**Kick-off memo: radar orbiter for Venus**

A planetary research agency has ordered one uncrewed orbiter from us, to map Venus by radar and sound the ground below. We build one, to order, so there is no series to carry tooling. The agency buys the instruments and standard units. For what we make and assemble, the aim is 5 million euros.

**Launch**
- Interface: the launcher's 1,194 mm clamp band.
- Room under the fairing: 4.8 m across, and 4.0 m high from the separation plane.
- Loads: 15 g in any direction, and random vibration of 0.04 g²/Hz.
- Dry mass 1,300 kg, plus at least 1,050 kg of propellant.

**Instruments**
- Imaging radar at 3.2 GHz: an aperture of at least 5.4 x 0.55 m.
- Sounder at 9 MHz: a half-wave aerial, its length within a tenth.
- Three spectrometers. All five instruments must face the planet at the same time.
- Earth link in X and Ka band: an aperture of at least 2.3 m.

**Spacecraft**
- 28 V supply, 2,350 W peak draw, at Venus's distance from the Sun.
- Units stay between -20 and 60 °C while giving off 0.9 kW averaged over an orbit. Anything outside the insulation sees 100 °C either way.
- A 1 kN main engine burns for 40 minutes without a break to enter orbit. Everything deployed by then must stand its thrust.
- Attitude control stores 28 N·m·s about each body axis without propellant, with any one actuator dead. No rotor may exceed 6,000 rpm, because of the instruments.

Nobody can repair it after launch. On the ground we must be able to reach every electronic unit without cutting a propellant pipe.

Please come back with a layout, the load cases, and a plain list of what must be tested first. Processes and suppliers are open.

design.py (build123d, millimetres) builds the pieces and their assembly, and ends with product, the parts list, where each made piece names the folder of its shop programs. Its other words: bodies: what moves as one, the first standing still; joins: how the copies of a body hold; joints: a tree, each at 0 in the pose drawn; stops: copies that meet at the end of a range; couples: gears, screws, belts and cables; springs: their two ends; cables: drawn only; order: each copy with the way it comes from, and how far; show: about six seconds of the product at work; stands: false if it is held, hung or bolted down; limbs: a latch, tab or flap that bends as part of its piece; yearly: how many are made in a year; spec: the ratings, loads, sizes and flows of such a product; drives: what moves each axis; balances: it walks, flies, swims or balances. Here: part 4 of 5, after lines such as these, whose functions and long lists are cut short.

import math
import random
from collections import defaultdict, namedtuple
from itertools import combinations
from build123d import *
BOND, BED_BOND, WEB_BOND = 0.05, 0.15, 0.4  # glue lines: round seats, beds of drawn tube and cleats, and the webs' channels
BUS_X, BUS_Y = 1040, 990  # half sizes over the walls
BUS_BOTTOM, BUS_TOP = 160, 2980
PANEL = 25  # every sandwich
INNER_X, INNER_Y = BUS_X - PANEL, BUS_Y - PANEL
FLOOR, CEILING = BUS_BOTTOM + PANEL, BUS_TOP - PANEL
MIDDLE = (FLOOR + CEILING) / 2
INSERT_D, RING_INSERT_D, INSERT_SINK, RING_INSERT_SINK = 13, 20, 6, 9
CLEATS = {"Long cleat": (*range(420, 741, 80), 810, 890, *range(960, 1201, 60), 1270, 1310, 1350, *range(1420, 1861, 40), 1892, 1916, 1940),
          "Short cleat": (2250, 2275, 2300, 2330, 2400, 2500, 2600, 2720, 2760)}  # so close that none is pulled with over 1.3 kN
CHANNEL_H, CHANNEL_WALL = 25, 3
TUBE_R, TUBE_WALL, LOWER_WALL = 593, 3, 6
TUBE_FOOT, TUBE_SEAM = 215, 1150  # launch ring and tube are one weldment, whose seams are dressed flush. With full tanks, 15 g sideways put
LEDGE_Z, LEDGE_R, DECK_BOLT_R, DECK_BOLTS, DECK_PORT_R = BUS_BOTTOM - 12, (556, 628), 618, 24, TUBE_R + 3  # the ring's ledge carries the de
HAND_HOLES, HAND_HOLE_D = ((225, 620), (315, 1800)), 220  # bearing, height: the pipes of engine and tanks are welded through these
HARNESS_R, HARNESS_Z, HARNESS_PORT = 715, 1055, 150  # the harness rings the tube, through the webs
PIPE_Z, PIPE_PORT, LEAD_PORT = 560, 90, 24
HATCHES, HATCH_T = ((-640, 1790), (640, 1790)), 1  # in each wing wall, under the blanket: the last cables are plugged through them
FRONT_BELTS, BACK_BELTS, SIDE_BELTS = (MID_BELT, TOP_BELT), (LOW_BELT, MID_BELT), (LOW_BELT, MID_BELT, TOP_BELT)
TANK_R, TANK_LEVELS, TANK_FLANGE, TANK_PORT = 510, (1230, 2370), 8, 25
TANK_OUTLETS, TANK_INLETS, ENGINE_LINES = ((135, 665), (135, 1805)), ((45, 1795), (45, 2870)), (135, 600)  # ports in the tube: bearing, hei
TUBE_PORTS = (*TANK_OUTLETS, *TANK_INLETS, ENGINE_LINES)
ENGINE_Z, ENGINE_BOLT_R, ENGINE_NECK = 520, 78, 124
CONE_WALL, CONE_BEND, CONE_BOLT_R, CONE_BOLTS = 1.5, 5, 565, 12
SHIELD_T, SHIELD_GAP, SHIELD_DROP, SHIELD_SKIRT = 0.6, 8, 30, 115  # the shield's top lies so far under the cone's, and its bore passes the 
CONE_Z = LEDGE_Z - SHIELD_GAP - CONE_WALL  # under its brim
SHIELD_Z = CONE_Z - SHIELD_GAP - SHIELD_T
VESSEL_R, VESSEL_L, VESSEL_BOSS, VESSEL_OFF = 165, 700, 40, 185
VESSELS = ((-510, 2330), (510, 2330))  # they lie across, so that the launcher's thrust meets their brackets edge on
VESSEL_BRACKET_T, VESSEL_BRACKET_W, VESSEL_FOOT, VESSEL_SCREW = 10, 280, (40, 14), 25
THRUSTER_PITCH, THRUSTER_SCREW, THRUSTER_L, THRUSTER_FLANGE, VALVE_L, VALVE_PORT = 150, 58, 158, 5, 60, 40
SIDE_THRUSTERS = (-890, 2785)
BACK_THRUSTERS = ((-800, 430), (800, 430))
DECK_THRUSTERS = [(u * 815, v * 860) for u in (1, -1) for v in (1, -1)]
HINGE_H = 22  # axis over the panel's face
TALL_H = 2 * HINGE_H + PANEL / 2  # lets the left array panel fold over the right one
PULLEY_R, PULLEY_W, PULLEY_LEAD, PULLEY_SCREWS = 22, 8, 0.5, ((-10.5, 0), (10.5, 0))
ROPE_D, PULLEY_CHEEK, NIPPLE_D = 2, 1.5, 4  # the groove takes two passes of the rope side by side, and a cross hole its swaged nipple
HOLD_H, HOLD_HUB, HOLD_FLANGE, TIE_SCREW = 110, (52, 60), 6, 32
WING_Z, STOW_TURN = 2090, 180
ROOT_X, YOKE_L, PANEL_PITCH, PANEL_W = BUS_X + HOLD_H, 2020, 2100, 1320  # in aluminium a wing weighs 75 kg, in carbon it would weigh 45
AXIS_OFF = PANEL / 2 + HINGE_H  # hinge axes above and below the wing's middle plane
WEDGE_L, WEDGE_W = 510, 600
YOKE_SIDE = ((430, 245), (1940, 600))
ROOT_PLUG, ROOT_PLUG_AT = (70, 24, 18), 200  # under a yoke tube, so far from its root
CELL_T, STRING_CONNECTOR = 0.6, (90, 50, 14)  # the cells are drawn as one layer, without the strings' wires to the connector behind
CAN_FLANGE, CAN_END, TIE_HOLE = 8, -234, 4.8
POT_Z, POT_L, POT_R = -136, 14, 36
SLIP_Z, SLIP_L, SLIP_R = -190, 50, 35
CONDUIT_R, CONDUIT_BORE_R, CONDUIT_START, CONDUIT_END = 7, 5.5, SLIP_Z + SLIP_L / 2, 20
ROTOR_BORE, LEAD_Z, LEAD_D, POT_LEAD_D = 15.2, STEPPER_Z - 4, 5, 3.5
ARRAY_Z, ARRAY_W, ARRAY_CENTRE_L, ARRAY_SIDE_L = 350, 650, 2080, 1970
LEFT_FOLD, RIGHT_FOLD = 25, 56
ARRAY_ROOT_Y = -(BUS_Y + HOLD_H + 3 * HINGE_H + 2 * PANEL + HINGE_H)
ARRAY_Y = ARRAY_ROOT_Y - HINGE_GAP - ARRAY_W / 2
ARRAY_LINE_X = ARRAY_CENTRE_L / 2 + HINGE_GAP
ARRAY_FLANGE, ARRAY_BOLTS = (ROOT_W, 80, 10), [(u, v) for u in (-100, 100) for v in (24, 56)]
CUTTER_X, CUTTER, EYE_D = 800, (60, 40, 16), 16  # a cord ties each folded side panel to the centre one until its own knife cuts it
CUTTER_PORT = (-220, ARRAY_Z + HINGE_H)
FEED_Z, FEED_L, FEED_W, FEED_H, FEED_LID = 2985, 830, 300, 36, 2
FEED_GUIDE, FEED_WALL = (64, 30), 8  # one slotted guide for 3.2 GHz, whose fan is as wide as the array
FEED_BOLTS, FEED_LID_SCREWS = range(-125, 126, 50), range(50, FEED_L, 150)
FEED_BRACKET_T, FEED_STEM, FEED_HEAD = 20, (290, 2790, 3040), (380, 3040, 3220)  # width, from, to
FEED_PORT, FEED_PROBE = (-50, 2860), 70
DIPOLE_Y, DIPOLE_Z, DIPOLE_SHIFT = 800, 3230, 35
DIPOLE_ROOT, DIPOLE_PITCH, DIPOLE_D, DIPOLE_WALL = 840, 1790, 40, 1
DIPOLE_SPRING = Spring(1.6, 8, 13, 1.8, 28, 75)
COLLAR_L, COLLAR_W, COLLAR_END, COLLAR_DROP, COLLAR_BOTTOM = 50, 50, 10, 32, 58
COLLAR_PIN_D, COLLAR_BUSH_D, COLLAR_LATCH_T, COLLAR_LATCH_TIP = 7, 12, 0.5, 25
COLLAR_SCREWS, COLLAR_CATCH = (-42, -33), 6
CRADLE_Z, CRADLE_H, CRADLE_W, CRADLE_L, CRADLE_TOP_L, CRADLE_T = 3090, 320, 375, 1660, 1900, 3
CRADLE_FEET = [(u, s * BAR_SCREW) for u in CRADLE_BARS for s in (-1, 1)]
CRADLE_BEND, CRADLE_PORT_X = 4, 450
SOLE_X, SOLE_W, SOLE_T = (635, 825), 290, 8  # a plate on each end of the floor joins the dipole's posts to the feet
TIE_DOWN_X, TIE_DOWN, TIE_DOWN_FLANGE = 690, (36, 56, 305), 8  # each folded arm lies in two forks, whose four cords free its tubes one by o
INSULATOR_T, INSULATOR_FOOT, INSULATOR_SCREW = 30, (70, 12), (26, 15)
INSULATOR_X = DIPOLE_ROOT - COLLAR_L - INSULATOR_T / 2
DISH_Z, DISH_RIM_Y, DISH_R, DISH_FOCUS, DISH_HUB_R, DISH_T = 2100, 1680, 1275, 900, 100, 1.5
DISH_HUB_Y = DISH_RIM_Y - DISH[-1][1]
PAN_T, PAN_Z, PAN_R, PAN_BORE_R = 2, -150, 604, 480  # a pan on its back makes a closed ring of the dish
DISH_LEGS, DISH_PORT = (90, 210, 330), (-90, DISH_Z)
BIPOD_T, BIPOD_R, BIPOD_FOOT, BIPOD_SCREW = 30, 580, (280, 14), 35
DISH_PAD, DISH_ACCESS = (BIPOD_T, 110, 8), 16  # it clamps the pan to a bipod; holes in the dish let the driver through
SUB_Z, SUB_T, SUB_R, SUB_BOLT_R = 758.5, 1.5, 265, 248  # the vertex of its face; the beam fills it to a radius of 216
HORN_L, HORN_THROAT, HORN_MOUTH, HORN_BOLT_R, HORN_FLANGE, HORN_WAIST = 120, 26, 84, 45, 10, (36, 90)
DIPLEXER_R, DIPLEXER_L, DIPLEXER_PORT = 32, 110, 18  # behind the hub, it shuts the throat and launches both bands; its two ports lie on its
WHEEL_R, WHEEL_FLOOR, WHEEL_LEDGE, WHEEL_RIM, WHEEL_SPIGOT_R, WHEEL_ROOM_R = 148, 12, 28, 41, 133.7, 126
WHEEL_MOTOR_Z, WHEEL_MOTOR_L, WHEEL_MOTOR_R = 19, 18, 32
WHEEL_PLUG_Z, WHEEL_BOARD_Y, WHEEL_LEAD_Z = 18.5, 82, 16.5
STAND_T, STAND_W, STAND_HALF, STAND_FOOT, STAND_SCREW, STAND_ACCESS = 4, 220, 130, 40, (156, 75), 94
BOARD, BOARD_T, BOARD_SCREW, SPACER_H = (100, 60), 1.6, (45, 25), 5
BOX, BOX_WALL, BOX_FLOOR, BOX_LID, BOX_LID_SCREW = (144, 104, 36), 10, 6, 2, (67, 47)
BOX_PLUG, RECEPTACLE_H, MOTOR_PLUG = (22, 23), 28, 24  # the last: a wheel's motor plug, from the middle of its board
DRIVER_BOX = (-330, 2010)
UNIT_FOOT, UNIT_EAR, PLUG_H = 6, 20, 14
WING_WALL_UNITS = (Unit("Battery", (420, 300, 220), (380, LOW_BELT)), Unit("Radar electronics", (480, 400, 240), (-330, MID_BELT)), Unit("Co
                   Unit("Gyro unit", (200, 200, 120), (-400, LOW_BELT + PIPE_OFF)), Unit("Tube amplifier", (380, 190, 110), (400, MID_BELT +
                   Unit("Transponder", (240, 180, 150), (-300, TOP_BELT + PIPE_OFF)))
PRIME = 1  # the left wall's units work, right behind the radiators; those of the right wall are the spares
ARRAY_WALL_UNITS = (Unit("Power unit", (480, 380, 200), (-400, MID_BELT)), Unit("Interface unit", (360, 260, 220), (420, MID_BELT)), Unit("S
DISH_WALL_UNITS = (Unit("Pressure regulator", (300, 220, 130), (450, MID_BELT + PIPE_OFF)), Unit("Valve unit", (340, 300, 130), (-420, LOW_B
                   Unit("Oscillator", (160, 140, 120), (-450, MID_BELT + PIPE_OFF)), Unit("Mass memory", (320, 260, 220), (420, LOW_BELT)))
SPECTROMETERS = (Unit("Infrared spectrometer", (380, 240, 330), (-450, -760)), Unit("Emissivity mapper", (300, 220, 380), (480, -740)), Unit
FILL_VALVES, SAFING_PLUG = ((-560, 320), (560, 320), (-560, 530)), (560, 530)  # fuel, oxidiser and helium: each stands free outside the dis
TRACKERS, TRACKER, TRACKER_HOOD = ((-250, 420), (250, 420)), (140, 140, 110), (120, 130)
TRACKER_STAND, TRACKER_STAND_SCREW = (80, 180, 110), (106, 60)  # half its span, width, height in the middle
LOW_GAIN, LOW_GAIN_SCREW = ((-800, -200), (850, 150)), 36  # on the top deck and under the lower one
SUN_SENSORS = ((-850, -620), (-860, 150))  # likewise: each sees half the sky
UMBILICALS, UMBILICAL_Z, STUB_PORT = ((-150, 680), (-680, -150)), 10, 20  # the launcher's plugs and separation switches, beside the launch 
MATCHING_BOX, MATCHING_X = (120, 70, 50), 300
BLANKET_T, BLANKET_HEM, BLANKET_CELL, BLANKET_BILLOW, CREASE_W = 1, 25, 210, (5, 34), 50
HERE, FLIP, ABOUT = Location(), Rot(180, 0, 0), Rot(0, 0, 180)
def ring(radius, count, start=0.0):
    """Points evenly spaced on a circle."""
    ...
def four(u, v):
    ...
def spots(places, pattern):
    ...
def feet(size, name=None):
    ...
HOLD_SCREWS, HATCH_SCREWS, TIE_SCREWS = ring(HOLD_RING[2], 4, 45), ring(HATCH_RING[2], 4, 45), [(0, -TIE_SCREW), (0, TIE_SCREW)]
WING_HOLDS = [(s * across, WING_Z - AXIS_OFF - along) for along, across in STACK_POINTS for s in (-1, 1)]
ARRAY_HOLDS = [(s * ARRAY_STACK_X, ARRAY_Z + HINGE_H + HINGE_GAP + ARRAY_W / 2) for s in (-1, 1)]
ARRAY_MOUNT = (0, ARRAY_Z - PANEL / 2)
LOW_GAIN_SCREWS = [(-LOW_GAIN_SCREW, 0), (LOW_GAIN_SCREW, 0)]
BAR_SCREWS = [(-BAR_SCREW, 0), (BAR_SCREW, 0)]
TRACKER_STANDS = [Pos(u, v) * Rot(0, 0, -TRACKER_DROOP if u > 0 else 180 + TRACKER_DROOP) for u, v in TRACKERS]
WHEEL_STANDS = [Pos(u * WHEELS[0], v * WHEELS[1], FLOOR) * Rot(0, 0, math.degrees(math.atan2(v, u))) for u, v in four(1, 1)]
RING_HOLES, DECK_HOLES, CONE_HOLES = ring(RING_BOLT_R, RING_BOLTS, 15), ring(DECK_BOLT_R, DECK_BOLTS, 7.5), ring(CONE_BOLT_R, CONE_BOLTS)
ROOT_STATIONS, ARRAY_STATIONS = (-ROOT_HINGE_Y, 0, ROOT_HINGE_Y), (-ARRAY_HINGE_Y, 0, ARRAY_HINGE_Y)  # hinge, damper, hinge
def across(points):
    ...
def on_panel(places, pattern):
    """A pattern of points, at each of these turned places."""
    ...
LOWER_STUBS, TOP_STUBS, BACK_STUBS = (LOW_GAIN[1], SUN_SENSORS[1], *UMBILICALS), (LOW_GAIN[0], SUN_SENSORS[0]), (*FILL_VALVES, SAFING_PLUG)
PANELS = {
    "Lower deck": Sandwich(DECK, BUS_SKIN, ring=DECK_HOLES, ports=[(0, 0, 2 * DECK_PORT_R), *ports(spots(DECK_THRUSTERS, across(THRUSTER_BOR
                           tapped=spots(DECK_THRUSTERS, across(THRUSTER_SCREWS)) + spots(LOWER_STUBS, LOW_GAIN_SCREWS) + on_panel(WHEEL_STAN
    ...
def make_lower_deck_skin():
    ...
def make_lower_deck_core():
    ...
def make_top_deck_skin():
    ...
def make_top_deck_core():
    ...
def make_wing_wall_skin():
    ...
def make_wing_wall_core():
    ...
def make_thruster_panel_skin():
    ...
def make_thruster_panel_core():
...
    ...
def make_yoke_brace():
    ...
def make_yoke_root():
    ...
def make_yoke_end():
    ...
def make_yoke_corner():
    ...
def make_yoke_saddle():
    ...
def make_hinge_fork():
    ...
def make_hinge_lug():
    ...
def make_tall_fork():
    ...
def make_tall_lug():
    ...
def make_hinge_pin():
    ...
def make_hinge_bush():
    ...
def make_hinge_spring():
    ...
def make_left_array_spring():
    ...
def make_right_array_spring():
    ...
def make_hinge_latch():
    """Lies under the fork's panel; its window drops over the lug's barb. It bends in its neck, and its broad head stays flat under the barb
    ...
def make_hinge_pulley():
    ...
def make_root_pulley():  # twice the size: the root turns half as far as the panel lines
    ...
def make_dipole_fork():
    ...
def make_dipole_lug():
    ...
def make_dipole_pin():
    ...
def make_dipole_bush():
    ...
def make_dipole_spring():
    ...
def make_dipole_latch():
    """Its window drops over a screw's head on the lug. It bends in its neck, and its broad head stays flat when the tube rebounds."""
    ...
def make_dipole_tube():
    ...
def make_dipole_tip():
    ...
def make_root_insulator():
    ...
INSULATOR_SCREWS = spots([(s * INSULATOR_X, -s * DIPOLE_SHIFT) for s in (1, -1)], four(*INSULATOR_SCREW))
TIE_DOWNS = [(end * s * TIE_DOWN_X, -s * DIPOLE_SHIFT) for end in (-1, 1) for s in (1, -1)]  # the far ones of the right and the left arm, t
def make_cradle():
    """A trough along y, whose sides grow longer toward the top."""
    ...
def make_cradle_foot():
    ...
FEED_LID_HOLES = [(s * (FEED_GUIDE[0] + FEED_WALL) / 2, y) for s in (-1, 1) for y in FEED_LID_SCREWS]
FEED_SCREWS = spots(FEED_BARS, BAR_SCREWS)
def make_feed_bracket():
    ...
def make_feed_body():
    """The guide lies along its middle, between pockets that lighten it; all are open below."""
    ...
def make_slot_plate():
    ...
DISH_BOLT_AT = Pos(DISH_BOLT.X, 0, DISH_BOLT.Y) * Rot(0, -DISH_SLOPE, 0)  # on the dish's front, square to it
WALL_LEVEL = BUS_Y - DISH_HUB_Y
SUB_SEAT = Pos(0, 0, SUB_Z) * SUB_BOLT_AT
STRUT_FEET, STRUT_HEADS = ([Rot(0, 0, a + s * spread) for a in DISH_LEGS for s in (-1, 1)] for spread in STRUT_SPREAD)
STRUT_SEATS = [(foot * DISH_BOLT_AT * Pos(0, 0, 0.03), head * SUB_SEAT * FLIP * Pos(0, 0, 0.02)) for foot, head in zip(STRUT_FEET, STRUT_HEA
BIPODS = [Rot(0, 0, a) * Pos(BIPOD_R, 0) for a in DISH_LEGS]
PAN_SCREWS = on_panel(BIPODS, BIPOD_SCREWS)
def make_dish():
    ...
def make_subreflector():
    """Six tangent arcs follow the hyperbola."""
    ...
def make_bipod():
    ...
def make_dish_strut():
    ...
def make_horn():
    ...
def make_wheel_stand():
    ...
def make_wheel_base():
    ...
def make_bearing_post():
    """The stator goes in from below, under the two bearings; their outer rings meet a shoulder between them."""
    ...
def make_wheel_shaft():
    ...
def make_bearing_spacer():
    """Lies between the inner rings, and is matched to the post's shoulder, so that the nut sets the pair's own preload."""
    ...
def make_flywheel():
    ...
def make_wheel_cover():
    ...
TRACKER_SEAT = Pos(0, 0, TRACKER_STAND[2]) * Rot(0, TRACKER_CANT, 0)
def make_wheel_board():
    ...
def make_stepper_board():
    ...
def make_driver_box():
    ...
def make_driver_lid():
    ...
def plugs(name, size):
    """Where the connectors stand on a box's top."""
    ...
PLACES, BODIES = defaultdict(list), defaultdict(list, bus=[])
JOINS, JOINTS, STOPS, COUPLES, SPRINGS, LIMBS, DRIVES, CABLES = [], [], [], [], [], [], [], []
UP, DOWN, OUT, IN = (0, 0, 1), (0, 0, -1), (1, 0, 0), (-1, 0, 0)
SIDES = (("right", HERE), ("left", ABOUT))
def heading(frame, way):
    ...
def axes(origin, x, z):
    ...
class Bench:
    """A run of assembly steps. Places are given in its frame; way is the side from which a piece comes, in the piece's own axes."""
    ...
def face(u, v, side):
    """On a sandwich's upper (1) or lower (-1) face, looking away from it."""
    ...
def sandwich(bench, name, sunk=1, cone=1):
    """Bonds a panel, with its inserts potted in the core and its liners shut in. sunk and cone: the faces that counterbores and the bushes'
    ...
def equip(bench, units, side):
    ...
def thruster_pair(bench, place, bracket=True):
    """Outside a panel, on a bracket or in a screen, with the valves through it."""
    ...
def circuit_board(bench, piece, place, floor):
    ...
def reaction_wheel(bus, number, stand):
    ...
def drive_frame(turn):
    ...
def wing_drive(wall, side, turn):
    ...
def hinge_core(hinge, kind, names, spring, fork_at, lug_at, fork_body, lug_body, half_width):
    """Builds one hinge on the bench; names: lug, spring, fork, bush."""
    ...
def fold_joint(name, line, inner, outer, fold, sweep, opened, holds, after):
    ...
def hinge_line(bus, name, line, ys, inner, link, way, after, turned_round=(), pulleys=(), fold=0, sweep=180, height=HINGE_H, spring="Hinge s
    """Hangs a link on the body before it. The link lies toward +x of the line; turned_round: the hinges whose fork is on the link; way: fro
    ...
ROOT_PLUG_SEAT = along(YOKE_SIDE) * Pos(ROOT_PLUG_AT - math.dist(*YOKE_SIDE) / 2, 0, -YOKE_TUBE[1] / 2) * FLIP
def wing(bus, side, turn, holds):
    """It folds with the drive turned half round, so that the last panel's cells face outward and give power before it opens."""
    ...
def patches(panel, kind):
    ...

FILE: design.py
def reflectarray(bus, hold):
    """The hold-downs free the folded pack at its root; then one knife frees the left panel, and the other the right."""
    bracket = Pos(0, -BUS_Y, ARRAY_MOUNT[1]) * Rot(0, 0, -90)
    bus.put("Array bracket", bracket, way=OUT)
    bus.screws("Screw M5x20", bracket * Rot(0, 90, 0), [(-v, u) for u, v in ARRAY_BOLTS], ARRAY_FLANGE[2])
    centre = sandwich(Bench("array centre unit", Pos(0, ARRAY_Y, ARRAY_Z - PANEL), "array centre"), "Array centre", cone=-1)
    patches(centre, "Centre")
    centre.put("Cord cutter", *[Pos(*eye) * FLIP for eye in PANELS["Array centre"].eyes], glue=centre.skins[:1])  # the cords, which run through the panels' eyes, are left out
    hinge_line(bus, "array root", Pos(0, ARRAY_ROOT_Y, ARRAY_Z + HINGE_H) * Rot(0, 0, -90), ROOT_STATIONS[::2], "bus", centre, (0, -1, 0),
               {"array right": 180 - RIGHT_FOLD, "array left": 180 - LEFT_FOLD}, sweep=90, damper="Array")
    under = centre.bushes[0]
    for (side, turn), fold, height, after in zip(SIDES, (RIGHT_FOLD, LEFT_FOLD), (HINGE_H, TALL_H), ({}, {"array right": 180 - RIGHT_FOLD})):
        line = Pos(0, ARRAY_Y, ARRAY_Z + height) * turn * Pos(ARRAY_LINE_X, 0)
        panel = sandwich(Bench(f"array {side} unit", line * Rot(0, -fold, 0) * Pos(0, 0, -height - PANEL), f"array {side}"), "Array side")
        patches(panel, "Side")
        hinge_line(bus, f"array {side}", line, ARRAY_STATIONS[::2], "array centre", panel, OUT, after, fold=fold, height=height, spring=f"{side.title()} array spring",
                   damper="Array" if height == HINGE_H else "Tall", floating=ARRAY_STATIONS[0])
        STOPS.append({"joint": f"array {side}", "at": 180 - fold, "between": [under, panel.bushes[side == "right"]]})
        under = panel.bushes[1]
    STOPS.append({"joint": "array root", "at": 90, "between": [panel.bushes[0], hold]})


def arm_frame(turn):
    return Pos(0, DIPOLE_Y) * turn * Pos(0, -DIPOLE_SHIFT, DIPOLE_Z)


def dipole_arm(bus, side, turn, holder, saddle):
    arm, inner = arm_frame(turn), "bus"
    names = [f"{side} dipole {k}" for k in (1, 2, 3, 4)]
    for k, name in enumerate(names):
        start = arm * Pos(DIPOLE_ROOT + k * DIPOLE_PITCH, 0) * Rot(180 * (k % 2), 0, 0)
        hinge = Bench(name + " hinge", start * Pos(0, 0, COLLAR_DROP), inner)
        fork_copy, lug_copy, _ = hinge_core(hinge, "Dipole", ("Dipole lug", "Dipole spring", "Dipole fork", "Dipole bush"), DIPOLE_SPRING, HERE, ABOUT, inner, name, COLLAR_W / 2)
        back = Pos(0, 0, -COLLAR_BOTTOM)
        catch = hinge.screws("Screw M3x5", back * FLIP, [(COLLAR_CATCH, 0)], body=name)
        held = hinge.put("Dipole latch", back, way=DOWN) + catch
        hinge.screws("Screw M3x5", back * FLIP, [(x, 0) for x in COLLAR_SCREWS], COLLAR_LATCH_T)
        bus.fit(hinge, OUT)
        JOINS.append([fork_copy, holder, "glue"])  # tubes and sockets are scraped bare and bonded with silver-filled epoxy, so that they conduct
        holder = bus.put("Dipole tube", start, way=OUT, body=name, glue=[lug_copy])[0]
        if k:
            hinge_x = DIPOLE_PITCH - DIPOLE_ROOT if k % 2 else DIPOLE_ROOT  # so far from the middle when folded
            bus.put("Dipole spacer", *[start * Pos(hinge_x + s * TIE_DOWN_X, 0, COLLAR_DROP) * Rot(0, -90, 0) for s in (-1, 1)], way=OUT, body=name, glue=[holder])
        fold_joint(name, hinge.frame, inner, name, 0, 180, [lug_copy, fork_copy], held, {n: 180 for n in names[:k]})
        STOPS.append({"joint": name, "at": 180, "between": [lug_copy, fork_copy] if k else [holder, saddle]})
        STRAPS.append((inner, name, hinge.frame, (-1) ** (k + 1)))
        inner = name
    bus.put("Dipole tip", arm * Pos(DIPOLE_ROOT + 4 * DIPOLE_PITCH, 0) * Rot(0, -90, 0), way=DOWN, body=inner, glue=[holder])


def sounder(bus):
    cradle = bus.aside("cradle unit", Pos(0, DIPOLE_Y, CRADLE_Z))
    trough = cradle.put("Cradle", Rot(0, 0, 90))
    floor = CRADLE_T + SOLE_T
    cradle.put("Cradle sole", *[turn * Pos(0, 0, CRADLE_T) for _, turn in SIDES], glue=trough)
    posts = cradle.put("Root insulator", *[turn * Pos(INSULATOR_X, -DIPOLE_SHIFT, floor) for _, turn in SIDES])
    cradle.screws("Screw M5x30", FLIP, mirrored(INSULATOR_SCREWS))
    for u, v in INSULATOR_SCREWS:  # the outer nuts come in under the insulator's spigot
        way_out = [[0, 0, 20], [math.copysign(200, u), 0, 0] if abs(u) > INSULATOR_X else [0, 0, CRADLE_H]]
        cradle.steps.append({"put": [cradle.copy("Nut M5", Pos(u, v, floor + INSULATOR_FOOT[1]))], "path": way_out})
    cradle.mount("Matching box", Pos(MATCHING_X, 0, CRADLE_T), feet(MATCHING_BOX))
    cradle.screws("Nut M5", Pos(MATCHING_X, 0) * FLIP, feet(MATCHING_BOX))
    saddles = [cradle.mount("Tie-down", Pos(*spot, floor) * Rot(0, 0, 90), TIE_SCREWS, TIE_DOWN_FLANGE, "Screw M5x25") for spot in TIE_DOWNS]
    cradle.screws("Nut M5", FLIP, mirrored(spots(TIE_DOWNS, across(TIE_SCREWS))))
    cradle.put("Grommet", Pos(CRADLE_PORT_X, 0, CRADLE_T), travel=20, snap=trough)
    bus.put("Cradle foot", *[Pos(u, DIPOLE_Y + v, BUS_TOP) for u, v in CRADLE_FEET])
    bus.fit(cradle)
    bus.put("Screw M8x130", *[cradle.frame * Pos(u, v, CRADLE_T) for u, v in CRADLE_FEET if not u], travel=150)
    bus.put("Screw M8x140", *[cradle.frame * Pos(u, v, floor) for u, v in CRADLE_FEET if u], travel=150)
    for (side, turn), post, saddle in zip(SIDES, posts, saddles):
        dipole_arm(bus, side, turn, post, saddle)


FEED_FRAME = Pos(0, -BUS_Y - FEED_BRACKET_T, FEED_Z) * ABOUT
DISH_FRAME = axes((0, DISH_HUB_Y, DISH_Z), IN, (0, 1, 0))
DIPLEXER_SEAT = FLIP * Pos(0, 0, DISH_T)


def radar_feed(bus):
    feed = bus.aside("feed unit", FEED_FRAME)
    bracket = axes((0, -BUS_Y, FEED_Z), OUT, (0, -1, 0))
    body = feed.put("Feed body")
    feed.put("Slot plate", way=DOWN, glue=body)  # silver-filled epoxy on bare metal closes the guide's seams
    feed.screws("Screw M3x8", FLIP, mirrored(FEED_LID_HOLES), FEED_LID)
    feed.put("Feed bracket", FEED_FRAME.inverse() * bracket, way=DOWN)
    feed.screws("Screw M8x40", FEED_FRAME.inverse() * bracket * Rot(0, 180, 0), [(u, FEED_H / 2) for u in FEED_BOLTS])
    bus.fit(feed, (0, 1, 0))
    bus.screws("Screw M8x40", bracket * Pos(0, -FEED_Z), FEED_SCREWS, FEED_BRACKET_T)


def high_gain_antenna(bus):
    bus.put("Bipod", *[DISH_FRAME * place * Pos(0, 0, WALL_LEVEL) for place in BIPODS])
    bus.screws("Screw M8x30", DISH_FRAME, on_panel(BIPODS, across(BAR_SCREWS)), WALL_LEVEL + BIPOD_FOOT[1])
    dish = bus.aside("dish unit", DISH_FRAME)
    pan = dish.put("Dish pan")
    dish.put("Dish pad", *[place * Pos(0, 0, PAN_Z) for place in BIPODS], glue=pan)
    dish.put("Dish", travel=320, glue=pan)
    dish.put("Horn")
    dish.mount("Diplexer", DIPLEXER_SEAT, ring(HORN_BOLT_R, 4, 45))
    for number, seats in enumerate(STRUT_SEATS, 1):
        line = (seats[1].position - seats[0].position).normalized()
        places = [axes(seat.position, way.cross(way.cross(Plane(seat).z_dir)), way) for seat, way in zip(seats, (line, -line))]
        strut = dish.aside(f"dish strut {number}", places[0])
        tube = strut.put("Dish strut")
        for piece, place in zip(("Strut foot", "Strut head"), places):
            strut.put(piece, places[0].inverse() * place, way=DOWN, glue=tube)
        dish.fit(strut)
        dish.screws("Screw M5x12", STRUT_FEET[number - 1] * DISH_BOLT_AT * FLIP, [(0, 0)], DISH_T + BOND + PAN_T)
    dish.put("Subreflector", Pos(0, 0, SUB_Z))
    for turn in STRUT_HEADS:
        dish.screws("Screw M5x12", turn * SUB_SEAT, [(0, 0)], SUB_T + 0.02)
    bus.fit(dish)
    bus.screws("Screw M8x30", DISH_FRAME, PAN_SCREWS, PAN_Z + DISH_PAD[2])


RADIALS = [Vector(1, 0), Vector(0, 1), Vector(-1, 0), Vector(0, -1)]
CORNERS = ((-1, -1, 0), (1, -1, 90), (1, 1, 180), (-1, 1, 270))  # sides in x and y, and the turn that looks inward


def rails(deck, level, up):
    for out in RADIALS:
        x = Vector(0, 0, up)
        heel = Vector(out.X * INNER_X, out.Y * INNER_Y, level)
        deck.put("Short rail" if out.X else "Long rail", axes(heel, x, x.cross(-out)), way=OUT, glue=[deck.skins[up > 0]])


def tube_screws(bench, level):
    """Each ring is drilled and tapped together with the tube."""
    for place in ring_screws(TUBE_R, level):
        bench.put("Screw M8x20", place, travel=30)


def engine_bay(bus):
    """All of it goes in from below, and comes out again; the engine's own screws are reached through the lower hand hole."""
    bus.put("Shield spacer", *[Pos(*spot, LEDGE_Z) * FLIP for spot in CONE_HOLES])
    bus.put("Engine cone", Pos(0, 0, ENGINE_Z) * FLIP, travel=ENGINE_Z + 40)
    bus.put("Engine blanket", Pos(0, 0, ENGINE_Z) * FLIP, travel=ENGINE_Z + 40)
    bus.put("Shield spacer", *[Pos(*spot, CONE_Z) * FLIP for spot in CONE_HOLES])
    bus.put("Engine shield", Pos(0, 0, ENGINE_Z - SHIELD_DROP) * FLIP, travel=ENGINE_Z + 40)
    bus.screws("Screw M5x30", FLIP, CONE_HOLES, -SHIELD_Z)
    bus.put("Engine", Pos(0, 0, ENGINE_Z), way=DOWN, travel=ENGINE_Z + 160)
    bus.screws("Screw M5x12", HERE, ring(ENGINE_BOLT_R, 6), ENGINE_Z + CONE_WALL)


def core_structure(bus):
    """Launch ring, tube, lower deck, engine, tanks and webs."""
    lower = bus.put("Lower tube", Pos(0, 0, TUBE_FOOT), weld=bus.put("Launch ring"))  # butt seams, TIG welded from both sides
    tube = bus.put("Central tube", Pos(0, 0, TUBE_SEAM), weld=lower)
    deck = sandwich(bus.aside("lower deck", Pos(0, 0, BUS_BOTTOM)), "Lower deck")
    rails(deck, PANEL, 1)
    for spot in DECK_THRUSTERS:
        thruster_pair(deck, face(*spot, -1) * Rot(0, 0, 90), bracket=False)
    bus.fit(deck, travel=BUS_TOP + 40)
    bus.screws("Screw M8x30", HERE, DECK_HOLES, FLOOR - RING_INSERT_SINK)
    for bearing, z in HAND_HOLES:
        bus.put("Hand hole doubler", Rot(0, 0, bearing) * Pos(0, 0, z), way=OUT, glue=lower if z < TUBE_SEAM else tube)
    engine_bay(bus)
    for level, row in zip((*TANK_LEVELS, CEILING), RING_LEVELS):  # the hoist's beam is bolted to the last ring, by the top deck's twelve screws
        bus.put("Tube ring", Pos(0, 0, level) * FLIP, way=DOWN, travel=CEILING - level + 80, glue=tube)
        tube_screws(bus, row)
        if level in TANK_LEVELS:
            bus.mount("Propellant tank", Pos(0, 0, level), RING_HOLES, TANK_FLANGE, "Screw M8x20", CEILING - level + 600)
    for bearing, z in TUBE_PORTS:
        bus.put("Thick grommet" if z < TUBE_SEAM else "Grommet", tube_port(bearing, z), travel=20, snap=lower if z < TUBE_SEAM else tube)
    for number, out in enumerate(RADIALS, 1):
        normal = out.cross(Vector(UP))
        channel = bus.put("Web channel", axes(out * TUBE_R + Vector(0, 0, FLOOR), normal, UP), way=(0, 1, 0), glue=lower + tube)
        shear = sandwich(bus.aside(f"web {number}", axes(normal * (-PANEL / 2), out, normal)), "Wide web" if out.X else "Narrow web")
        for piece, levels in CLEATS.items():
            seat = axes((out.X * INNER_X, out.Y * INNER_Y, levels[0]), -normal, UP)
            shear.put(piece, shear.frame.inverse() * seat, way=(0, -1, 0), glue=shear.skins)
        bus.fit(shear, path=[(CHANNEL_H - 1, 0, 0), (0, CEILING - FLOOR + 50, 0)])  # it is lowered beside its channel, and pushed in edge first
        JOINS.extend([sheet, *channel, "glue"] for sheet in shear.skins)
    for u, v, a in CORNERS:
        heel = Pos(u * INNER_X, v * INNER_Y) * Rot(0, 0, a)
        post = bus.put("Corner post", heel * Pos(0, 0, MIDDLE))
        bus.put("Corner heat pipe", *[heel * Pos(0, 0, belt) for belt in (BACK_BELTS if v > 0 else FRONT_BELTS)], way=OUT, travel=60, glue=post)  # heat paste lies between it and the walls
    return deck


def top_deck(bus):
    deck = sandwich(bus.aside("top deck", Pos(0, 0, CEILING)), "Top deck")
    rails(deck, 0, -1)
    equip(deck, SPECTROMETERS, -1)
    bus.fit(deck, travel=450)
    bus.screws("Screw M8x30", HERE, RING_HOLES, BUS_TOP - RING_INSERT_SINK)
    return deck


def driver_box(wall, side):
    box = wall.aside(f"{wall.name} driver", face(*DRIVER_BOX, side))
    box.put("Driver box")
    circuit_board(box, "Stepper board", HERE, BOX_FLOOR)
    box.put("Receptacle", *[Pos(s * BOX_PLUG[0], BOX[1] / 2, BOX_PLUG[1]) * Rot(-90, 0, 0) for s in (-1, 1)])
    box.mount("Driver lid", Pos(0, 0, BOX[2]), four(*BOX_LID_SCREW), BOX_LID, "Screw M3x8")
    wall.fit(box)
    wall.screws("Screw M5x16", face(*DRIVER_BOX, side), feet(BOX), UNIT_FOOT)


def close(bus, wall, outer, name):
    bus.fit(wall, (0, 0, outer), 450)
    bus.put("Screw M5x30", *[wall.frame * face(u, v, outer) * Pos(0, 0, -INSERT_SINK) for u, v in PANELS[name].sunk])
    return wall, outer


def mirror_tiles(wall, places, outer):
    wall.put("Mirror tiles", *[face(u, v, outer) * (HERE if u * outer > 0 else ABOUT) for u, v in places], glue=[wall.skins[outer > 0]])


def hold_downs(wall, places, outer):
    wall.holds = [wall.mount("Hold-down", face(*spot, outer), HOLD_SCREWS, HOLD_FLANGE) for spot in places]


def dish_wall(bus):
    """The propulsion's wall goes on first, and stays."""
    back = sandwich(bus.aside("dish wall", axes((0, BUS_Y, 0), OUT, (0, -1, 0))), "Dish wall", sunk=-1)
    mirror_tiles(back, BACK_RADIATORS, -1)
    equip(back, DISH_WALL_UNITS, 1)
    for spot in BACK_STUBS:
        back.mount("Safing plug" if spot == SAFING_PLUG else "Fill valve", face(*spot, -1), LOW_GAIN_SCREWS)
    for spot in VESSELS:
        seat = face(*spot, 1) * (HERE if spot[0] > 0 else ABOUT)
        for turn in (HERE, ABOUT):
            bracket = seat * turn * Pos(VESSEL_L / 2, 0)
            back.put("Vessel bracket", bracket, way=OUT, travel=30)
            back.screws("Screw M8x30", bracket * Pos(VESSEL_SCREW, 0), across(BAR_SCREWS), VESSEL_FOOT[1])
            if turn is HERE:
                back.put("Helium vessel", seat * Pos(0, 0, VESSEL_OFF) * Rot(0, -90, 0))
            back.put("Vessel nut", bracket * Pos(VESSEL_BRACKET_T, 0, VESSEL_OFF) * Rot(0, 90, 0), travel=30)
    for spot in BACK_THRUSTERS:
        thruster_pair(back, face(*spot, -1))
    return close(bus, back, -1, "Dish wall")

def walls(bus):
    """All pipes are welded while three sides stand open. Those three walls are equipped on the bench and carry no pipe, so they come off again when their blankets have been peeled."""
    back = dish_wall(bus)
    frames = [(side, turn, outer, axes((x, 0, 0), (0, 1, 0), OUT)) for (side, turn), outer, x in zip(SIDES, (1, -1), (INNER_X, -BUS_X))]
    for side, _, outer, frame in frames:
        close(bus, sandwich(bus.aside(f"{side} thruster panel", frame), "Thruster panel", sunk=outer), outer, "Thruster panel")
        thruster_pair(bus, frame * face(*SIDE_THRUSTERS, outer))
    front = sandwich(bus.aside("array wall", axes((0, -INNER_Y, 0), OUT, (0, -1, 0))), "Array wall")
    equip(front, ARRAY_WALL_UNITS, -1)
    hold_downs(front, ARRAY_HOLDS, 1)
    closed = [close(bus, front, 1, "Array wall"), back]
    for side, turn, outer, frame in frames:
        wall = sandwich(bus.aside(f"{side} wall", frame), "Wing wall", sunk=outer)
        if side == "left":
            mirror_tiles(wall, LEFT_RADIATORS, outer)
        equip(wall, WING_WALL_UNITS, -outer)
        driver_box(wall, -outer)
        wing_drive(wall, side, turn)
        hold_downs(wall, WING_HOLDS, outer)
        closed.append(close(bus, wall, outer, "Wing wall"))
        for spot in HATCHES:
            bus.mount("Hatch cover", frame * face(*spot, outer), HATCH_SCREWS, HATCH_T, "Hatch screw")
    return closed


def star_trackers(bus, wall):
    """Each stand is screwed down first; the tracker's nuts go in through its open sides."""
    for place in TRACKER_STANDS:
        foot = wall.frame * place * FLIP
        seat = foot * TRACKER_SEAT * Rot(0, 0, 90)
        bus.mount("Tracker stand", foot, four(*TRACKER_STAND_SCREW), STAND_T, travel=200)
        bus.mount("Star tracker", seat, feet(TRACKER), travel=200)
        for u, v in feet(TRACKER):
            nut = seat * FLIP * Pos(u, v, STAND_T)
            bus.steps.append({"put": [bus.copy("Nut M5", nut)], "path": [heading(nut, move) for move in ((0, 0, 10), (math.copysign(60, u), 0, 0))]})


def orbiter():
    bus = Bench("orbiter")
    lower = core_structure(bus)
    for number, stand in enumerate(WHEEL_STANDS, 1):
        reaction_wheel(bus, number, stand)
    top = top_deck(bus)
    front, back, right, left = sides = walls(bus)
    for name, (panel, outer) in zip(("Front", "Back", "Right", "Left", "Top", "Lower"), [*sides, (top, 1), (lower, -1)]):
        place = panel.frame * (Pos(0, 0, 0) * FLIP if panel is lower else face(0, 0, outer))
        bus.put(name + " blanket", place, travel=220, glue=[panel.skins[outer > 0]])
    for u, v, a in CORNERS:
        hems = [f"{'Right' if u > 0 else 'Left'} blanket-1", f"{'Back' if v > 0 else 'Front'} blanket-1"]
        bus.put("Corner tape", Pos(u * (BUS_X + BLANKET_T), v * (BUS_Y + BLANKET_T), BUS_BOTTOM) * Rot(0, 0, a), way=(-1, -1, 0), travel=40, glue=hems)
    for piece, places in (("Low-gain antenna", LOW_GAIN), ("Sun sensor", SUN_SENSORS)):
        for panel, spot, outer in zip((top, lower), places, (1, -1)):
            bus.mount(piece, panel.frame * face(*spot, outer), LOW_GAIN_SCREWS)
    for spot in UMBILICALS:
        bus.mount("Umbilical", lower.frame * face(*spot, -1), LOW_GAIN_SCREWS)
    star_trackers(bus, back[0])
    high_gain_antenna(bus)
    radar_feed(bus)
    reflectarray(bus, front[0].holds[0])
    sounder(bus)
    for (side, turn), hold in zip(SIDES, (right[0].holds[1], left[0].holds[0])):
        wing(bus, side, turn, hold)
    return bus.steps


SOCKETS, PULLEYS, THRUSTERS, STRAPS = defaultdict(list), {}, [], []  # the free plugs of each box; sheaves; the ends of each pair's valves; the dipole's hinges
ORDER = orbiter()


# ---------------------------------------------------------------- harness and pipes

POWER, SIGNAL, COAX, PIPE, WIRE_ROPE = "#d8d2c0 plastic", "#c98a2b plastic", "#3f6fb0 plastic", "titanium", "steel"
LANE, RISER_ANGLE = 10, 38  # cables lie side by side in the ring, and rise from it in each corner bay
# Each lead is a bundle of cores, with its return, drawn as one line
# Lugs, and the lacing and tie bases that hold each cable and pipe every 150 mm, are left out
# A cable to a wall that comes off has a service loop of 0.5 m, which is laced up through the hatches and is left out


def cable(d, finish, *runs, bend=None):
    """runs: (body, frame, corners), one after the other. Each corner is rounded."""
    corners = [(body, (frame * Pos(*p)).position) for body, frame, points in runs for p in points]
    legs = [b - a for (_, a), (_, b) in zip(corners, corners[1:])]
    ways = [leg.normalized() for leg in legs]
    half_turns = [0, *[math.tan(math.radians(a.get_angle(b)) / 2) for a, b in zip(ways, ways[1:])], 0]
    radii = [leg.length / (a + b + 1e-6) for leg, a, b in zip(legs, half_turns, half_turns[1:])]
    through = [(*corners[0], ways[0])]
    for k, (body, at) in enumerate(corners[1:-1], 1):
        reach = half_turns[k] * min(bend or 7 * d + 12, radii[k - 1], radii[k])
        through += [(body, at - ways[k - 1] * reach, ways[k - 1]), (body, at + ways[k] * reach, ways[k])]
    through.append((*corners[-1], ways[-1]))
    apart = [stop for stop, after in zip(through, through[1:]) if (stop[1] - after[1]).length > 0.5] + through[-1:]
    CABLES.append({"d": d, "finish": finish, "through": [[body, [round(v, 2) for v in at], [round(v, 4) + 0.0 for v in way]] for body, at, way in apart]})


def lanes(port):
    steps = range(-8, 9)
    return iter(sorted(((i * LANE, j * LANE) for i in steps for j in steps if math.hypot(i, j) * LANE < port / 2 - 9), key=lambda lane: math.hypot(*lane)))


RINGS = {HARNESS_Z: lanes(HARNESS_PORT), PIPE_Z: lanes(PIPE_PORT)}


def tail(frame, *corners):
    """A cable's end, from its terminal into the open bay."""
    return [(frame * Pos(*p)).position for p in corners]


def plug(name, number=0):
    """The next free plug of a box."""
    return tail(SOCKETS[name][number].pop(), (0, 0, 0), (0, 0, 45))


def harness(d, finish, one, other, level=HARNESS_Z, beyond=()):
    """Joins two tails: across to the riser of the bay, along it to the ring, and round the tube through the webs. beyond: its runs on other bodies."""
    start, goal = (int(math.degrees(math.atan2(end[-1].Y, end[-1].X)) % 360 // 90) for end in (one, other))
    out, up = next(RINGS[level]) if start != goal else ((len(CABLES) % 9 - 4) * LANE, len(CABLES) % 7 * LANE - 30)
    r, way = HARNESS_R + out, -1 if (goal - start) % 4 == 3 else 1

    def riser(bay, z):
        spot = Vector(r, 0, z).rotate(Axis.Z, RISER_ANGLE + up / 12)
        return Vector(spot.X * (1, -1, -1, 1)[bay], spot.Y * (1, 1, -1, -1)[bay], z)

    def climb(end, bay, z):
        return [*end, riser(bay, end[-1].Z), riser(bay, z)] if abs(end[-1].Z - z) > 12 * d else [*end, riser(bay, (end[-1].Z + z) / 2)]

    bays, between = [(start + way * k) % 4 for k in range((goal - start) * way % 4)], []
    for bay in bays:
        between += [riser(bay, level + up)] if bay != start else []
        between += [Vector(r, s * way * 140, level + up).rotate(Axis.Z, 90 * (bay + (way > 0))) for s in (-1, 1)]
    if bays:
        corners = climb(one, start, level + up) + between + climb(other, goal, level + up)[::-1]
    else:
        corners = climb(one, start, other[-1].Z) + other[::-1]
    cable(d, finish, ("bus", HERE, corners), *beyond)


def stub_lead(place):
    return tail(place * FLIP, (0, 0, PANEL), (0, 0, 90 if place.position.Z > MIDDLE else 500))


def service_lead(place):
    """Through the dish wall, and up past the wheels."""
    stub, inside = tail(place * FLIP, (0, 0, PANEL), (0, 0, PANEL + (60 if place.position.Z < PIPE_Z - 100 else 90)))
    return [stub, inside, Vector(inside.X, inside.Y, PIPE_Z + 80)]


def supply_and_data():
    for name, boxes in SOCKETS.items():
        for number in range(len(boxes) * (name not in ("Power unit", "Pressure regulator", "Valve unit"))):
            harness(9 if name in ("Battery", "Radar electronics") else 6, POWER, plug("Power unit"), plug(name, number))
    for name in ("Sounder electronics", *[unit.name for unit in SPECTROMETERS]):
        harness(5, SIGNAL, plug("Mass memory"), plug(name))
    for name in ("Radar electronics", "Tube amplifier"):  # the spare unit reaches the antenna through the switch in the first
        harness(8, COAX, plug(name), plug(name, 1))
    for number in (0, 1):
        harness(9, POWER, plug("Power unit"), plug("Battery", number))  # two cables share each battery's current
        harness(5, SIGNAL, plug("Mass memory"), plug("Radar electronics", number))
        harness(5, SIGNAL, plug("Mass memory"), plug("Transponder", number))
        harness(5, SIGNAL, plug("Computer", number), plug("Transponder", number))
        for d, finish, source, aside in ((5, SIGNAL, plug("Computer", number), -4), (6, POWER, plug("Power unit"), 4)):
            socket = tail(PLACES["Star tracker"][number], (3 * aside, 0, -PLUG_H), (3 * aside, 0, -PLUG_H - 25))
            inside = tail(PLACES["Tracker stand"][number], (0, aside, 25), (0, aside, -PANEL - 70))
            harness(d, finish, source, [*socket, *inside, Vector(inside[1].X, inside[1].Y, PIPE_Z + 90)])
        harness(4, SIGNAL, plug("Interface unit"), stub_lead(PLACES["Sun sensor"][number]))
        harness(6, POWER, plug("Power unit"), stub_lead(PLACES["Umbilical"][number]))
        harness(5, SIGNAL, plug("Computer", number), plug("Gyro unit", number))
        harness(5, COAX, plug("Transponder", number), plug("Tube amplifier", number))
    harness(6, POWER, plug("Power unit"), service_lead(PLACES["Safing plug"][0]))
    harness(5, COAX, plug("Oscillator"), plug("Transponder", PRIME))
    for place in PLACES["Hold-down"]:
        harness(4, SIGNAL, plug("Interface unit"), tail(place * FLIP, (0, 0, 0), (0, 0, 280 if abs(place.position.Y) < 200 else 110)))
    # The cord cutters' lead crosses the array's root hinge along its axis
    (x, z), back = CUTTER_PORT, ARRAY_Z - PANEL - CUTTER[2] / 2
    root = tail(Pos(x, 0, z), (-50, ARRAY_ROOT_Y, 0), (0, ARRAY_ROOT_Y, 0), (0, 110 - BUS_Y, 0))
    panel = [(x - 60, ARRAY_ROOT_Y, z), (x - 110, ARRAY_ROOT_Y, z), (x - 150, ARRAY_ROOT_Y, back), (x - 200, ARRAY_ROOT_Y - 70, back), (-CUTTER_X, ARRAY_ROOT_Y - 70, back), (-CUTTER_X, ARRAY_Y + CUTTER[1] / 2, back)]
    harness(4, SIGNAL, plug("Interface unit"), [*root, Vector(x, 110 - BUS_Y, PIPE_Z + 90)], beyond=[("array centre", HERE, panel)])
    cable(4, SIGNAL, ("array centre", Pos(0, ARRAY_Y, back), [(s * CUTTER_X, -y, 0) for s in (-1, 1) for y in (CUTTER[1] / 2, 90)[::-s]]))


def radio():
    for s in (-1, 1):
        port, aside = -DISH_T - DIPLEXER_L - PLUG_H, s * 4.2
        corners = [(0, s * DIPLEXER_PORT, port), (0, s * DIPLEXER_PORT, port - 30), (-DISH_PORT[0], aside, WALL_LEVEL + 50), (-DISH_PORT[0], aside, WALL_LEVEL - 260 - 10 * s)]
        harness(8, COAX, plug("Tube amplifier", PRIME), tail(DISH_FRAME, *corners))
    for number, place in enumerate(PLACES["Low-gain antenna"]):
        harness(5, COAX, plug("Tube amplifier", 1 - number), stub_lead(place))
    drop = FEED_PORT[1] - FEED_Z
    harness(8, COAX, plug("Radar electronics", PRIME), tail(FEED_FRAME, (0, FEED_PROBE, FEED_GUIDE[1] - 8), (0, FEED_PROBE, -35), (-FEED_PORT[0], FEED_PROBE, drop), (-FEED_PORT[0], -300, drop)))
    inlet, outlet = (PLACES["Matching box"][0] * Pos(u, v, MATCHING_BOX[2] + PLUG_H) for u, v in plugs("Matching box", MATCHING_BOX)[::-1])
    over = inlet.position.Z + 35
    port = Pos(CRADLE_PORT_X, DIPOLE_Y)
    harness(6, COAX, plug("Sounder electronics"), tail(inlet, (0, 0, 0), (0, 0, 35)) + tail(port, (0, 0, over), (0, 0, CEILING - 70)))
    for (_, turn), far, near, aside in zip(SIDES, PLACES["Tie-down"], PLACES["Tie-down"][2:], (-6, 6)):
        collar_side = arm_frame(turn) * Pos(DIPOLE_ROOT - COLLAR_L / 2, COLLAR_W / 2)
        cable(4, COAX, ("bus", outlet, [(0, 0, 0), (0, 0, DIPOLE_Z - outlet.position.Z + 10)]), ("bus", collar_side, [(x, DIPOLE_SHIFT - COLLAR_W / 2, 0) for x in (-220, -80)] + [(-40, 40, 0), (0, 40, 0), (0, 0, 0)]))
        knife = tail(Pos(far.position) * turn, (0, -TIE_DOWN[1] / 2, 40), (0, -70, 40))
        harness(4, SIGNAL, plug("Interface unit"), knife + tail(port, (0, math.copysign(70 + DIPOLE_SHIFT, aside), knife[1].Z), (0, aside, knife[1].Z), (0, aside, CEILING - 90 + 2 * aside)))
        cable(4, SIGNAL, ("bus", Pos(far.position) * turn, [(0, -TIE_DOWN[1] / 2, 20), (0, -90, 20)]), ("bus", Pos(near.position) * turn, [(0, -90, 20), (0, -TIE_DOWN[1] / 2, 20)]))
    for inner, outer, hinge, s in STRAPS:  # copper braid takes the aerial's current over each hinge, and crosses along its axis; its riveted lugs are left out
        loop = [(-COLLAR_L / 2, s * COLLAR_W / 2, -COLLAR_DROP), (-COLLAR_L / 2, s * 42, -COLLAR_DROP), (0, s * 42, 0), (0, s * 58, 0)]
        cable(2.5, "copper", (inner, hinge, loop), (outer, hinge, [(0, s * 62, 0), (0, s * 78, 0), *[(COLLAR_L / 2, s * y, -COLLAR_DROP) for y in (78, COLLAR_W / 2)]]))


def through_tube(port, *inside, aside=0):
    """A pipe's end inside the central tube: (radius, height) corners in the plane of its port."""
    bearing, z = port
    return tail(Rot(0, 0, bearing), *[(r, aside, level) for r, level in inside], (HARNESS_R + 90, aside, z))


def propulsion():
    """Welded titanium pipes, drawn as lines, without the heater tape that is wound on them."""
    services = ((-9, 6, PIPE, "Valve unit", PIPE_Z), (9, 6, PIPE, "Valve unit", PIPE_Z), (0, 4, SIGNAL, "Interface unit", HARNESS_Z))  # fuel, oxidiser, valve leads
    for first, second in THRUSTERS:
        for aside, d, finish, source, level in services:
            end = tail(first, (aside, 0, 0), (aside, 0, 130))
            if first.position.Z < PIPE_Z:  # it rises past the wheels
                end = [*end[: 1 + (first.position.Z > FLOOR + VALVE_L)], Vector(end[1].X, end[1].Y, PIPE_Z + 80)]
            harness(d, finish, plug(source), end, level)
            cable(d, finish, ("bus", first, [(aside, 0, 0), (aside, 0, 60)]), ("bus", second, [(aside, 0, 60), (aside, 0, 0)]))
    for aside, d, finish, source, level in services:
        harness(d, finish, plug(source), through_tube(ENGINE_LINES, (56, ENGINE_LINES[1]), aside=0.6 * aside), level)
    for name in ("Valve unit", "Pressure regulator"):
        harness(6, SIGNAL, plug("Interface unit"), plug(name))
    for name, valve in zip(("Valve unit", "Valve unit", "Pressure regulator"), PLACES["Fill valve"]):  # the fill lines of fuel, oxidiser and helium
        harness(6, PIPE, plug(name), service_lead(valve), PIPE_Z)
    for level, outlet, inlet, vessel in zip(TANK_LEVELS, TANK_OUTLETS, TANK_INLETS, PLACES["Helium vessel"]):
        bottom, top = level - TANK_R - TANK_PORT, level + TANK_R + TANK_PORT
        harness(6, PIPE, plug("Valve unit"), through_tube(outlet, (0, bottom), (0, outlet[1])), PIPE_Z)
        harness(6, PIPE, plug("Pressure regulator"), through_tube(inlet, (0, top), (0, top + 30), (300, top + 30), (480, inlet[1])), PIPE_Z)
        harness(4, SIGNAL, plug("Interface unit"), through_tube(outlet, (40, level - TANK_R + 2), (40, outlet[1]), aside=6))  # heaters and thermistors
        harness(6, PIPE, plug("Pressure regulator"), tail(vessel, (0, 0, -VESSEL_L / 2 - 20), (0, 0, -VESSEL_L / 2 - 80), (260, 0, -VESSEL_L / 2 - 80)), PIPE_Z)


def wheel_leads():
    top = WHEEL_FLOOR + SPACER_H + BOARD_T
    for wheel in PLACES["Wheel base"]:
        outside = tail(wheel, (0, WHEEL_R + RECEPTACLE_H, WHEEL_PLUG_Z), (0, WHEEL_R + RECEPTACLE_H + 40, WHEEL_PLUG_Z))
        harness(6, POWER, plug("Power unit"), [*outside, Vector(outside[1].X, outside[1].Y, PIPE_Z + 90)])
        cable(4, POWER, ("bus", wheel, [(0, WHEEL_R - 6, WHEEL_PLUG_Z), (0, WHEEL_ROOM_R + 2, WHEEL_PLUG_Z), (0, WHEEL_BOARD_Y + BOARD[1] / 2 + 3, top + 3), (0, WHEEL_BOARD_Y + BOARD[1] / 2 - 3, top + 3)]))
        cable(4, POWER, ("bus", wheel, [(0, WHEEL_BOARD_Y - MOTOR_PLUG, top), (0, WHEEL_BOARD_Y - MOTOR_PLUG, 55), (70, 45, 45), (85, 0, WHEEL_LEAD_Z), (30, 0, WHEEL_LEAD_Z), (22, 0, WHEEL_MOTOR_Z - 1)]))


def drive_leads():
    top, edge, wall = BOX_FLOOR + SPACER_H + BOARD_T, BOX[1] / 2, BOX[1] / 2 - BOX_WALL
    for drive, box in zip(PLACES["Drive housing"], PLACES["Driver box"]):
        sockets = [box * Pos(s * BOX_PLUG[0], edge, BOX_PLUG[1]) for s in (-1, 1)]  # supply, motor
        for socket in sockets:
            cable(4, POWER, ("bus", socket, [(0, -6, 0), (0, wall - edge - 7, 0), (0, wall - edge - 22, top - BOX_PLUG[1] + 2)]))
        harness(6, POWER, plug("Power unit"), tail(sockets[0], (0, RECEPTACLE_H, 0), (0, RECEPTACLE_H + 45, 0), (0, RECEPTACLE_H + 45, 200)))
        toward = math.copysign(1, (drive.inverse() * box).position.X)
        for d, z, r in ((4, LEAD_Z, 36), (2.5, POT_Z - 2, 30)):
            cable(d, SIGNAL, ("bus", sockets[1], [(0, RECEPTACLE_H, 0), (0, RECEPTACLE_H + 35, 0)]), ("bus", drive, [(toward * 200, 35, z), (toward * 110, -95, z), (0, -95, z), (0, -r, z)]))
        cable(6, POWER, ("bus", drive, [(0, 0, CAN_END + 6), (0, 0, CAN_END + 14), (0, 20, SLIP_Z - 8), (0, 20, SLIP_Z)]))
        harness(8, POWER, plug("Power unit"), tail(drive, (0, 0, CAN_END - RECEPTACLE_H), (0, 0, CAN_END - RECEPTACLE_H - 40), (toward * 140, 0, CAN_END - RECEPTACLE_H - 40)))


def wing_leads(side, turn):
    """The power cable crosses each hinge line along its axis, so that it only twists."""
    frame, back = turn * Pos(ROOT_X, 0, WING_Z), -PANEL / 2 - STRING_CONNECTOR[2] / 2
    bodies, plug_at = [f"{side} yoke", *[f"{side} panel {k}" for k in (1, 2, 3)]], frame * ROOT_PLUG_SEAT * Pos(0, 0, ROOT_PLUG[2] / 2)
    cable(6, POWER, (f"{side} wing shaft", drive_frame(turn), [(0, 4, SLIP_Z + 4), (0, 0, CONDUIT_START - 4)]),
          (f"{side} wing shaft", frame, [(-ROOT_REACH + 26, 0, 0), (-22, 0, -52), (-14, 150, -40), (0, 165, AXIS_OFF), (0, 215, AXIS_OFF)]),
          (bodies[0], frame, [(0, 225, AXIS_OFF), (0, 280, AXIS_OFF), (90, 280, back), (*YOKE_SIDE[0], back)]), (bodies[0], plug_at, [(-ROOT_PLUG[0] / 2, 0, 0)]))
    runs = [(bodies[0], plug_at, [(ROOT_PLUG[0] / 2, 0, 0)]), (bodies[0], frame, [(1800, 567, back)])]
    for k in range(3):
        line, rise = frame * Pos(YOKE_L + k * PANEL_PITCH, 0), AXIS_OFF if k == 1 else -AXIS_OFF
        near = [(-90, 520, back), *([(-6, 490, back - 3), (-6, 435, back - 3), (-6, 380, rise - 12)] if rise > 0 else []), (0, 340, rise), (0, 305, rise)]
        far = [(-x, 600 - y, z) for x, y, z in near[::-1]]
        box_ends = [(PANEL_PITCH + s * STRING_CONNECTOR[0]) / 2 for s in (-1, 1)]
        cable(6, POWER, *runs, (bodies[k], line, near), (bodies[k + 1], line, [*far, (400, 0, back), (box_ends[0], 0, back)]))
        runs = [(bodies[k + 1], line, [(box_ends[1], 0, back), (1350, 0, back), (1720, 330, back)])]
    names = [f"{side} root", *bodies[1:]]
    for k, body in enumerate(bodies[:3]):
        sheaves = (PULLEYS[names[k], False], PULLEYS[names[k + 1], True])
        ends = [(frame.inverse() * seat * Pos(0, 0, PULLEY_W / 2)).position for _, _, seat in sheaves]
        radii = (PULLEY_R * (1 if k else 2), PULLEY_R)
        for s in (-1, 1):  # the two strands of a loop; its full turn round each sheave, its turnbuckle and its sheaths along the yoke are left out
            guides = [] if k else [(70, ends[0].Y, ends[0].Z + s * radii[0]), (WEDGE_L, -330, s * 8), (1520, -620, s * 8), (1850, ends[1].Y, ends[1].Z + s * radii[1])]
            wrap = [[(end.X + out * r, end.Y, end.Z + rise * r) for rise in (0, s)] for end, r, out in zip(ends, radii, (-1, 1))]
            cable(ROPE_D, WIRE_ROPE, (sheaves[0][1], frame, wrap[0][:1]), (body, frame, [wrap[0][1], *guides, wrap[1][1]]), (sheaves[1][1], frame, wrap[1][:1]), bend=radii[0])


def wiring():
    supply_and_data()
    radio()
    propulsion()
    wheel_leads()
    drive_leads()
    for side, turn in SIDES:
        wing_leads(side, turn)


wiring()


def placed(name, piece):
    return [place * piece for place in PLACES[name]]


UNIT_SIZES = {unit.name: unit.size for unit in (*WING_WALL_UNITS, *ARRAY_WALL_UNITS, *DISH_WALL_UNITS, *SPECTROMETERS)}

if __name__ == "__main__":
    assembly = Compound(children=[
        *placed("Launch ring", make_launch_ring()),  # Launch ring
        *placed("Lower tube", make_lower_tube()),  # Lower tube
        *placed("Tube ring", make_tube_ring()),  # Tube ring
        *placed("Central tube", make_central_tube()),  # Central tube
        *placed("Vessel bracket", make_vessel_bracket()),  # Vessel bracket
        *placed("Wheel stand", make_wheel_stand()),  # Wheel stand
        *placed("Wheel cover", make_wheel_cover()),  # Wheel cover
        *placed("Driver lid", make_driver_lid()),  # Driver lid
        *placed("Slot plate", make_slot_plate()),  # Slot plate
        *placed("Corner post", make_corner_post()),  # Corner post
        *placed("Long rail", make_long_rail()),  # Long rail
        *placed("Short rail", make_short_rail()),  # Short rail
        *placed("Long cleat", make_long_cleat()),  # Long cleat
        *placed("Web channel", make_web_channel()),  # Web channel
        *placed("Stack bush", make_stack_bush()),  # Stack bush
        *placed("Wheel base", make_wheel_base()),  # Wheel base
        *placed("Horn", make_horn()),  # Horn
        *placed("Dipole tip", make_dipole_tip()),  # Dipole tip
        *placed("Cable conduit", make_cable_conduit()),  # Cable conduit
        *placed("Hinge pulley", make_hinge_pulley()),  # Hinge pulley
        *placed("Root pulley", make_root_pulley()),  # Root pulley
        *placed("Lower deck skin", make_lower_deck_skin()),  # Lower deck skin
        *placed("Lower deck core", make_lower_deck_core()),  # Lower deck core
        *placed("Top deck skin", make_top_deck_skin()),  # Top deck skin
        *placed("Top deck core", make_top_deck_core()),  # Top deck core
        *placed("Wing wall skin", make_wing_wall_skin()),  # Wing wall skin
        *placed("Wing wall core", make_wing_wall_core()),  # Wing wall core
        *placed("Array wall skin", make_array_wall_skin()),  # Array wall skin
        *placed("Array wall core", make_array_wall_core()),  # Array wall core
        *placed("Dish wall skin", make_dish_wall_skin()),  # Dish wall skin
        *placed("Dish wall core", make_dish_wall_core()),  # Dish wall core
        *placed("Wide web skin", make_wide_web_skin()),  # Wide web skin
        *placed("Wide web core", make_wide_web_core()),  # Wide web core
        *placed("Narrow web skin", make_narrow_web_skin()),  # Narrow web skin
        *placed("Narrow web core", make_narrow_web_core()),  # Narrow web core
        *placed("Solar panel skin", make_solar_panel_skin()),  # Solar panel skin
        *placed("Solar panel core", make_solar_panel_core()),  # Solar panel core
        *placed("Array centre skin", make_array_centre_skin()),  # Array centre skin
        *placed("Array centre core", make_array_centre_core()),  # Array centre core
        *placed("Array side skin", make_array_side_skin()),  # Array side skin
        *placed("Array side core", make_array_side_core()),  # Array side core
        *placed("Centre patch film", make_centre_patch_film()),  # Centre patch film
        *placed("Side patch film", make_side_patch_film()),  # Side patch film
        *placed("Front blanket", make_front_blanket()),  # Front blanket
        *placed("Back blanket", make_back_blanket()),  # Back blanket
        *placed("Right blanket", make_right_blanket()),  # Right blanket
        *placed("Left blanket", make_left_blanket()),  # Left blanket
        *placed("Top blanket", make_top_blanket()),  # Top blanket
        *placed("Lower blanket", make_lower_blanket()),  # Lower blanket
        *placed("Thruster bracket", make_thruster_bracket()),  # Thruster bracket
        *placed("Feed bracket", make_feed_bracket()),  # Feed bracket
        *placed("Driver box", make_driver_box()),  # Driver box
        *placed("Drive housing", make_drive_housing()),  # Drive housing
        *placed("Bearing cap", make_bearing_cap()),  # Bearing cap
        *placed("Root bracket", make_root_bracket()),  # Root bracket
        *placed("Array bracket", make_array_bracket()),  # Array bracket
        *placed("Bearing plate", make_bearing_plate()),  # Bearing plate
        *placed("Motor housing", make_motor_housing()),  # Motor housing
        *placed("Slip ring housing", make_slip_ring_housing()),  # Slip ring housing
        *placed("Bearing post", make_bearing_post()),  # Bearing post
        *placed("Hinge fork", make_hinge_fork()),  # Hinge fork
        *placed("Hinge lug", make_hinge_lug()),  # Hinge lug
        *placed("Tall fork", make_tall_fork()),  # Tall fork
        *placed("Tall lug", make_tall_lug()),  # Tall lug
        *placed("Dipole fork", make_dipole_fork()),  # Dipole fork
        *placed("Dipole lug", make_dipole_lug()),  # Dipole lug
        *placed("Output shaft", make_output_shaft()),  # Output shaft
        *placed("Engine cone", make_engine_cone()),  # Engine cone
        *placed("Lead liner", make_lead_liner()),  # Lead liner
        *placed("Pipe liner", make_pipe_liner()),  # Pipe liner
        *placed("Harness liner", make_harness_liner()),  # Harness liner
        *placed("Rotor shaft", make_rotor_shaft()),  # Rotor shaft
        *placed("Wheel shaft", make_wheel_shaft()),  # Wheel shaft
        *placed("Bearing spacer", make_bearing_spacer()),  # Bearing spacer
        *placed("Flywheel", make_flywheel()),  # Flywheel
        *placed("Hinge pin", make_hinge_pin()),  # Hinge pin
        *placed("Dipole pin", make_dipole_pin()),  # Dipole pin
        *placed("Yoke root", make_yoke_root()),  # Yoke root
        *placed("Yoke end", make_yoke_end()),  # Yoke end
        *placed("Yoke corner", make_yoke_corner()),  # Yoke corner
        *placed("Yoke saddle", make_yoke_saddle()),  # Yoke saddle
        *placed("Yoke tube", make_yoke_tube()),  # Yoke tube
        *placed("Yoke brace", make_yoke_brace()),  # Yoke brace
        *placed("Dipole tube", make_dipole_tube()),  # Dipole tube
        *placed("Hinge bush", make_hinge_bush()),  # Hinge bush
        *placed("Dipole bush", make_dipole_bush()),  # Dipole bush
        *placed("Hinge spring", make_hinge_spring()),  # Hinge spring
        *placed("Left array spring", make_left_array_spring()),  # Left array spring
        *placed("Right array spring", make_right_array_spring()),  # Right array spring
        *placed("Dipole spring", make_dipole_spring()),  # Dipole spring
        *placed("Hinge latch", make_hinge_latch()),  # Hinge latch
        *placed("Dipole latch", make_dipole_latch()),  # Dipole latch
        *placed("Cradle", make_cradle()),  # Cradle
        *placed("Cradle foot", make_cradle_foot()),  # Cradle foot
        *placed("Root insulator", make_root_insulator()),  # Root insulator
        *placed("Feed body", make_feed_body()),  # Feed body
        *placed("Dish", make_dish()),  # Dish
        *placed("Subreflector", make_subreflector()),  # Subreflector
        *placed("Bipod", make_bipod()),  # Bipod
        *placed("Dish strut", make_dish_strut()),  # Dish strut
        *placed("Wheel board", make_wheel_board()),  # Wheel board
        *placed("Stepper board", make_stepper_board()),  # Stepper board
        *placed("Thruster panel skin", make_thruster_panel_skin()),  # Thruster panel skin
        *placed("Thruster panel core", make_thruster_panel_core()),  # Thruster panel core
        *placed("Centre patch spacer", make_centre_patch_spacer()),  # Centre patch spacer
        *placed("Side patch spacer", make_side_patch_spacer()),  # Side patch spacer
        *placed("Hold-down ring", make_hold_down_ring()),  # Hold-down ring
        *placed("Hatch ring", make_hatch_ring()),  # Hatch ring
        *placed("Hatch cover", make_hatch_cover()),  # Hatch cover
        *placed("Insert bar", make_insert_bar()),  # Insert bar
        *placed("Corner block", make_corner_block()),  # Corner block

        *placed("Engine shield", make_engine_shield()),  # Engine shield
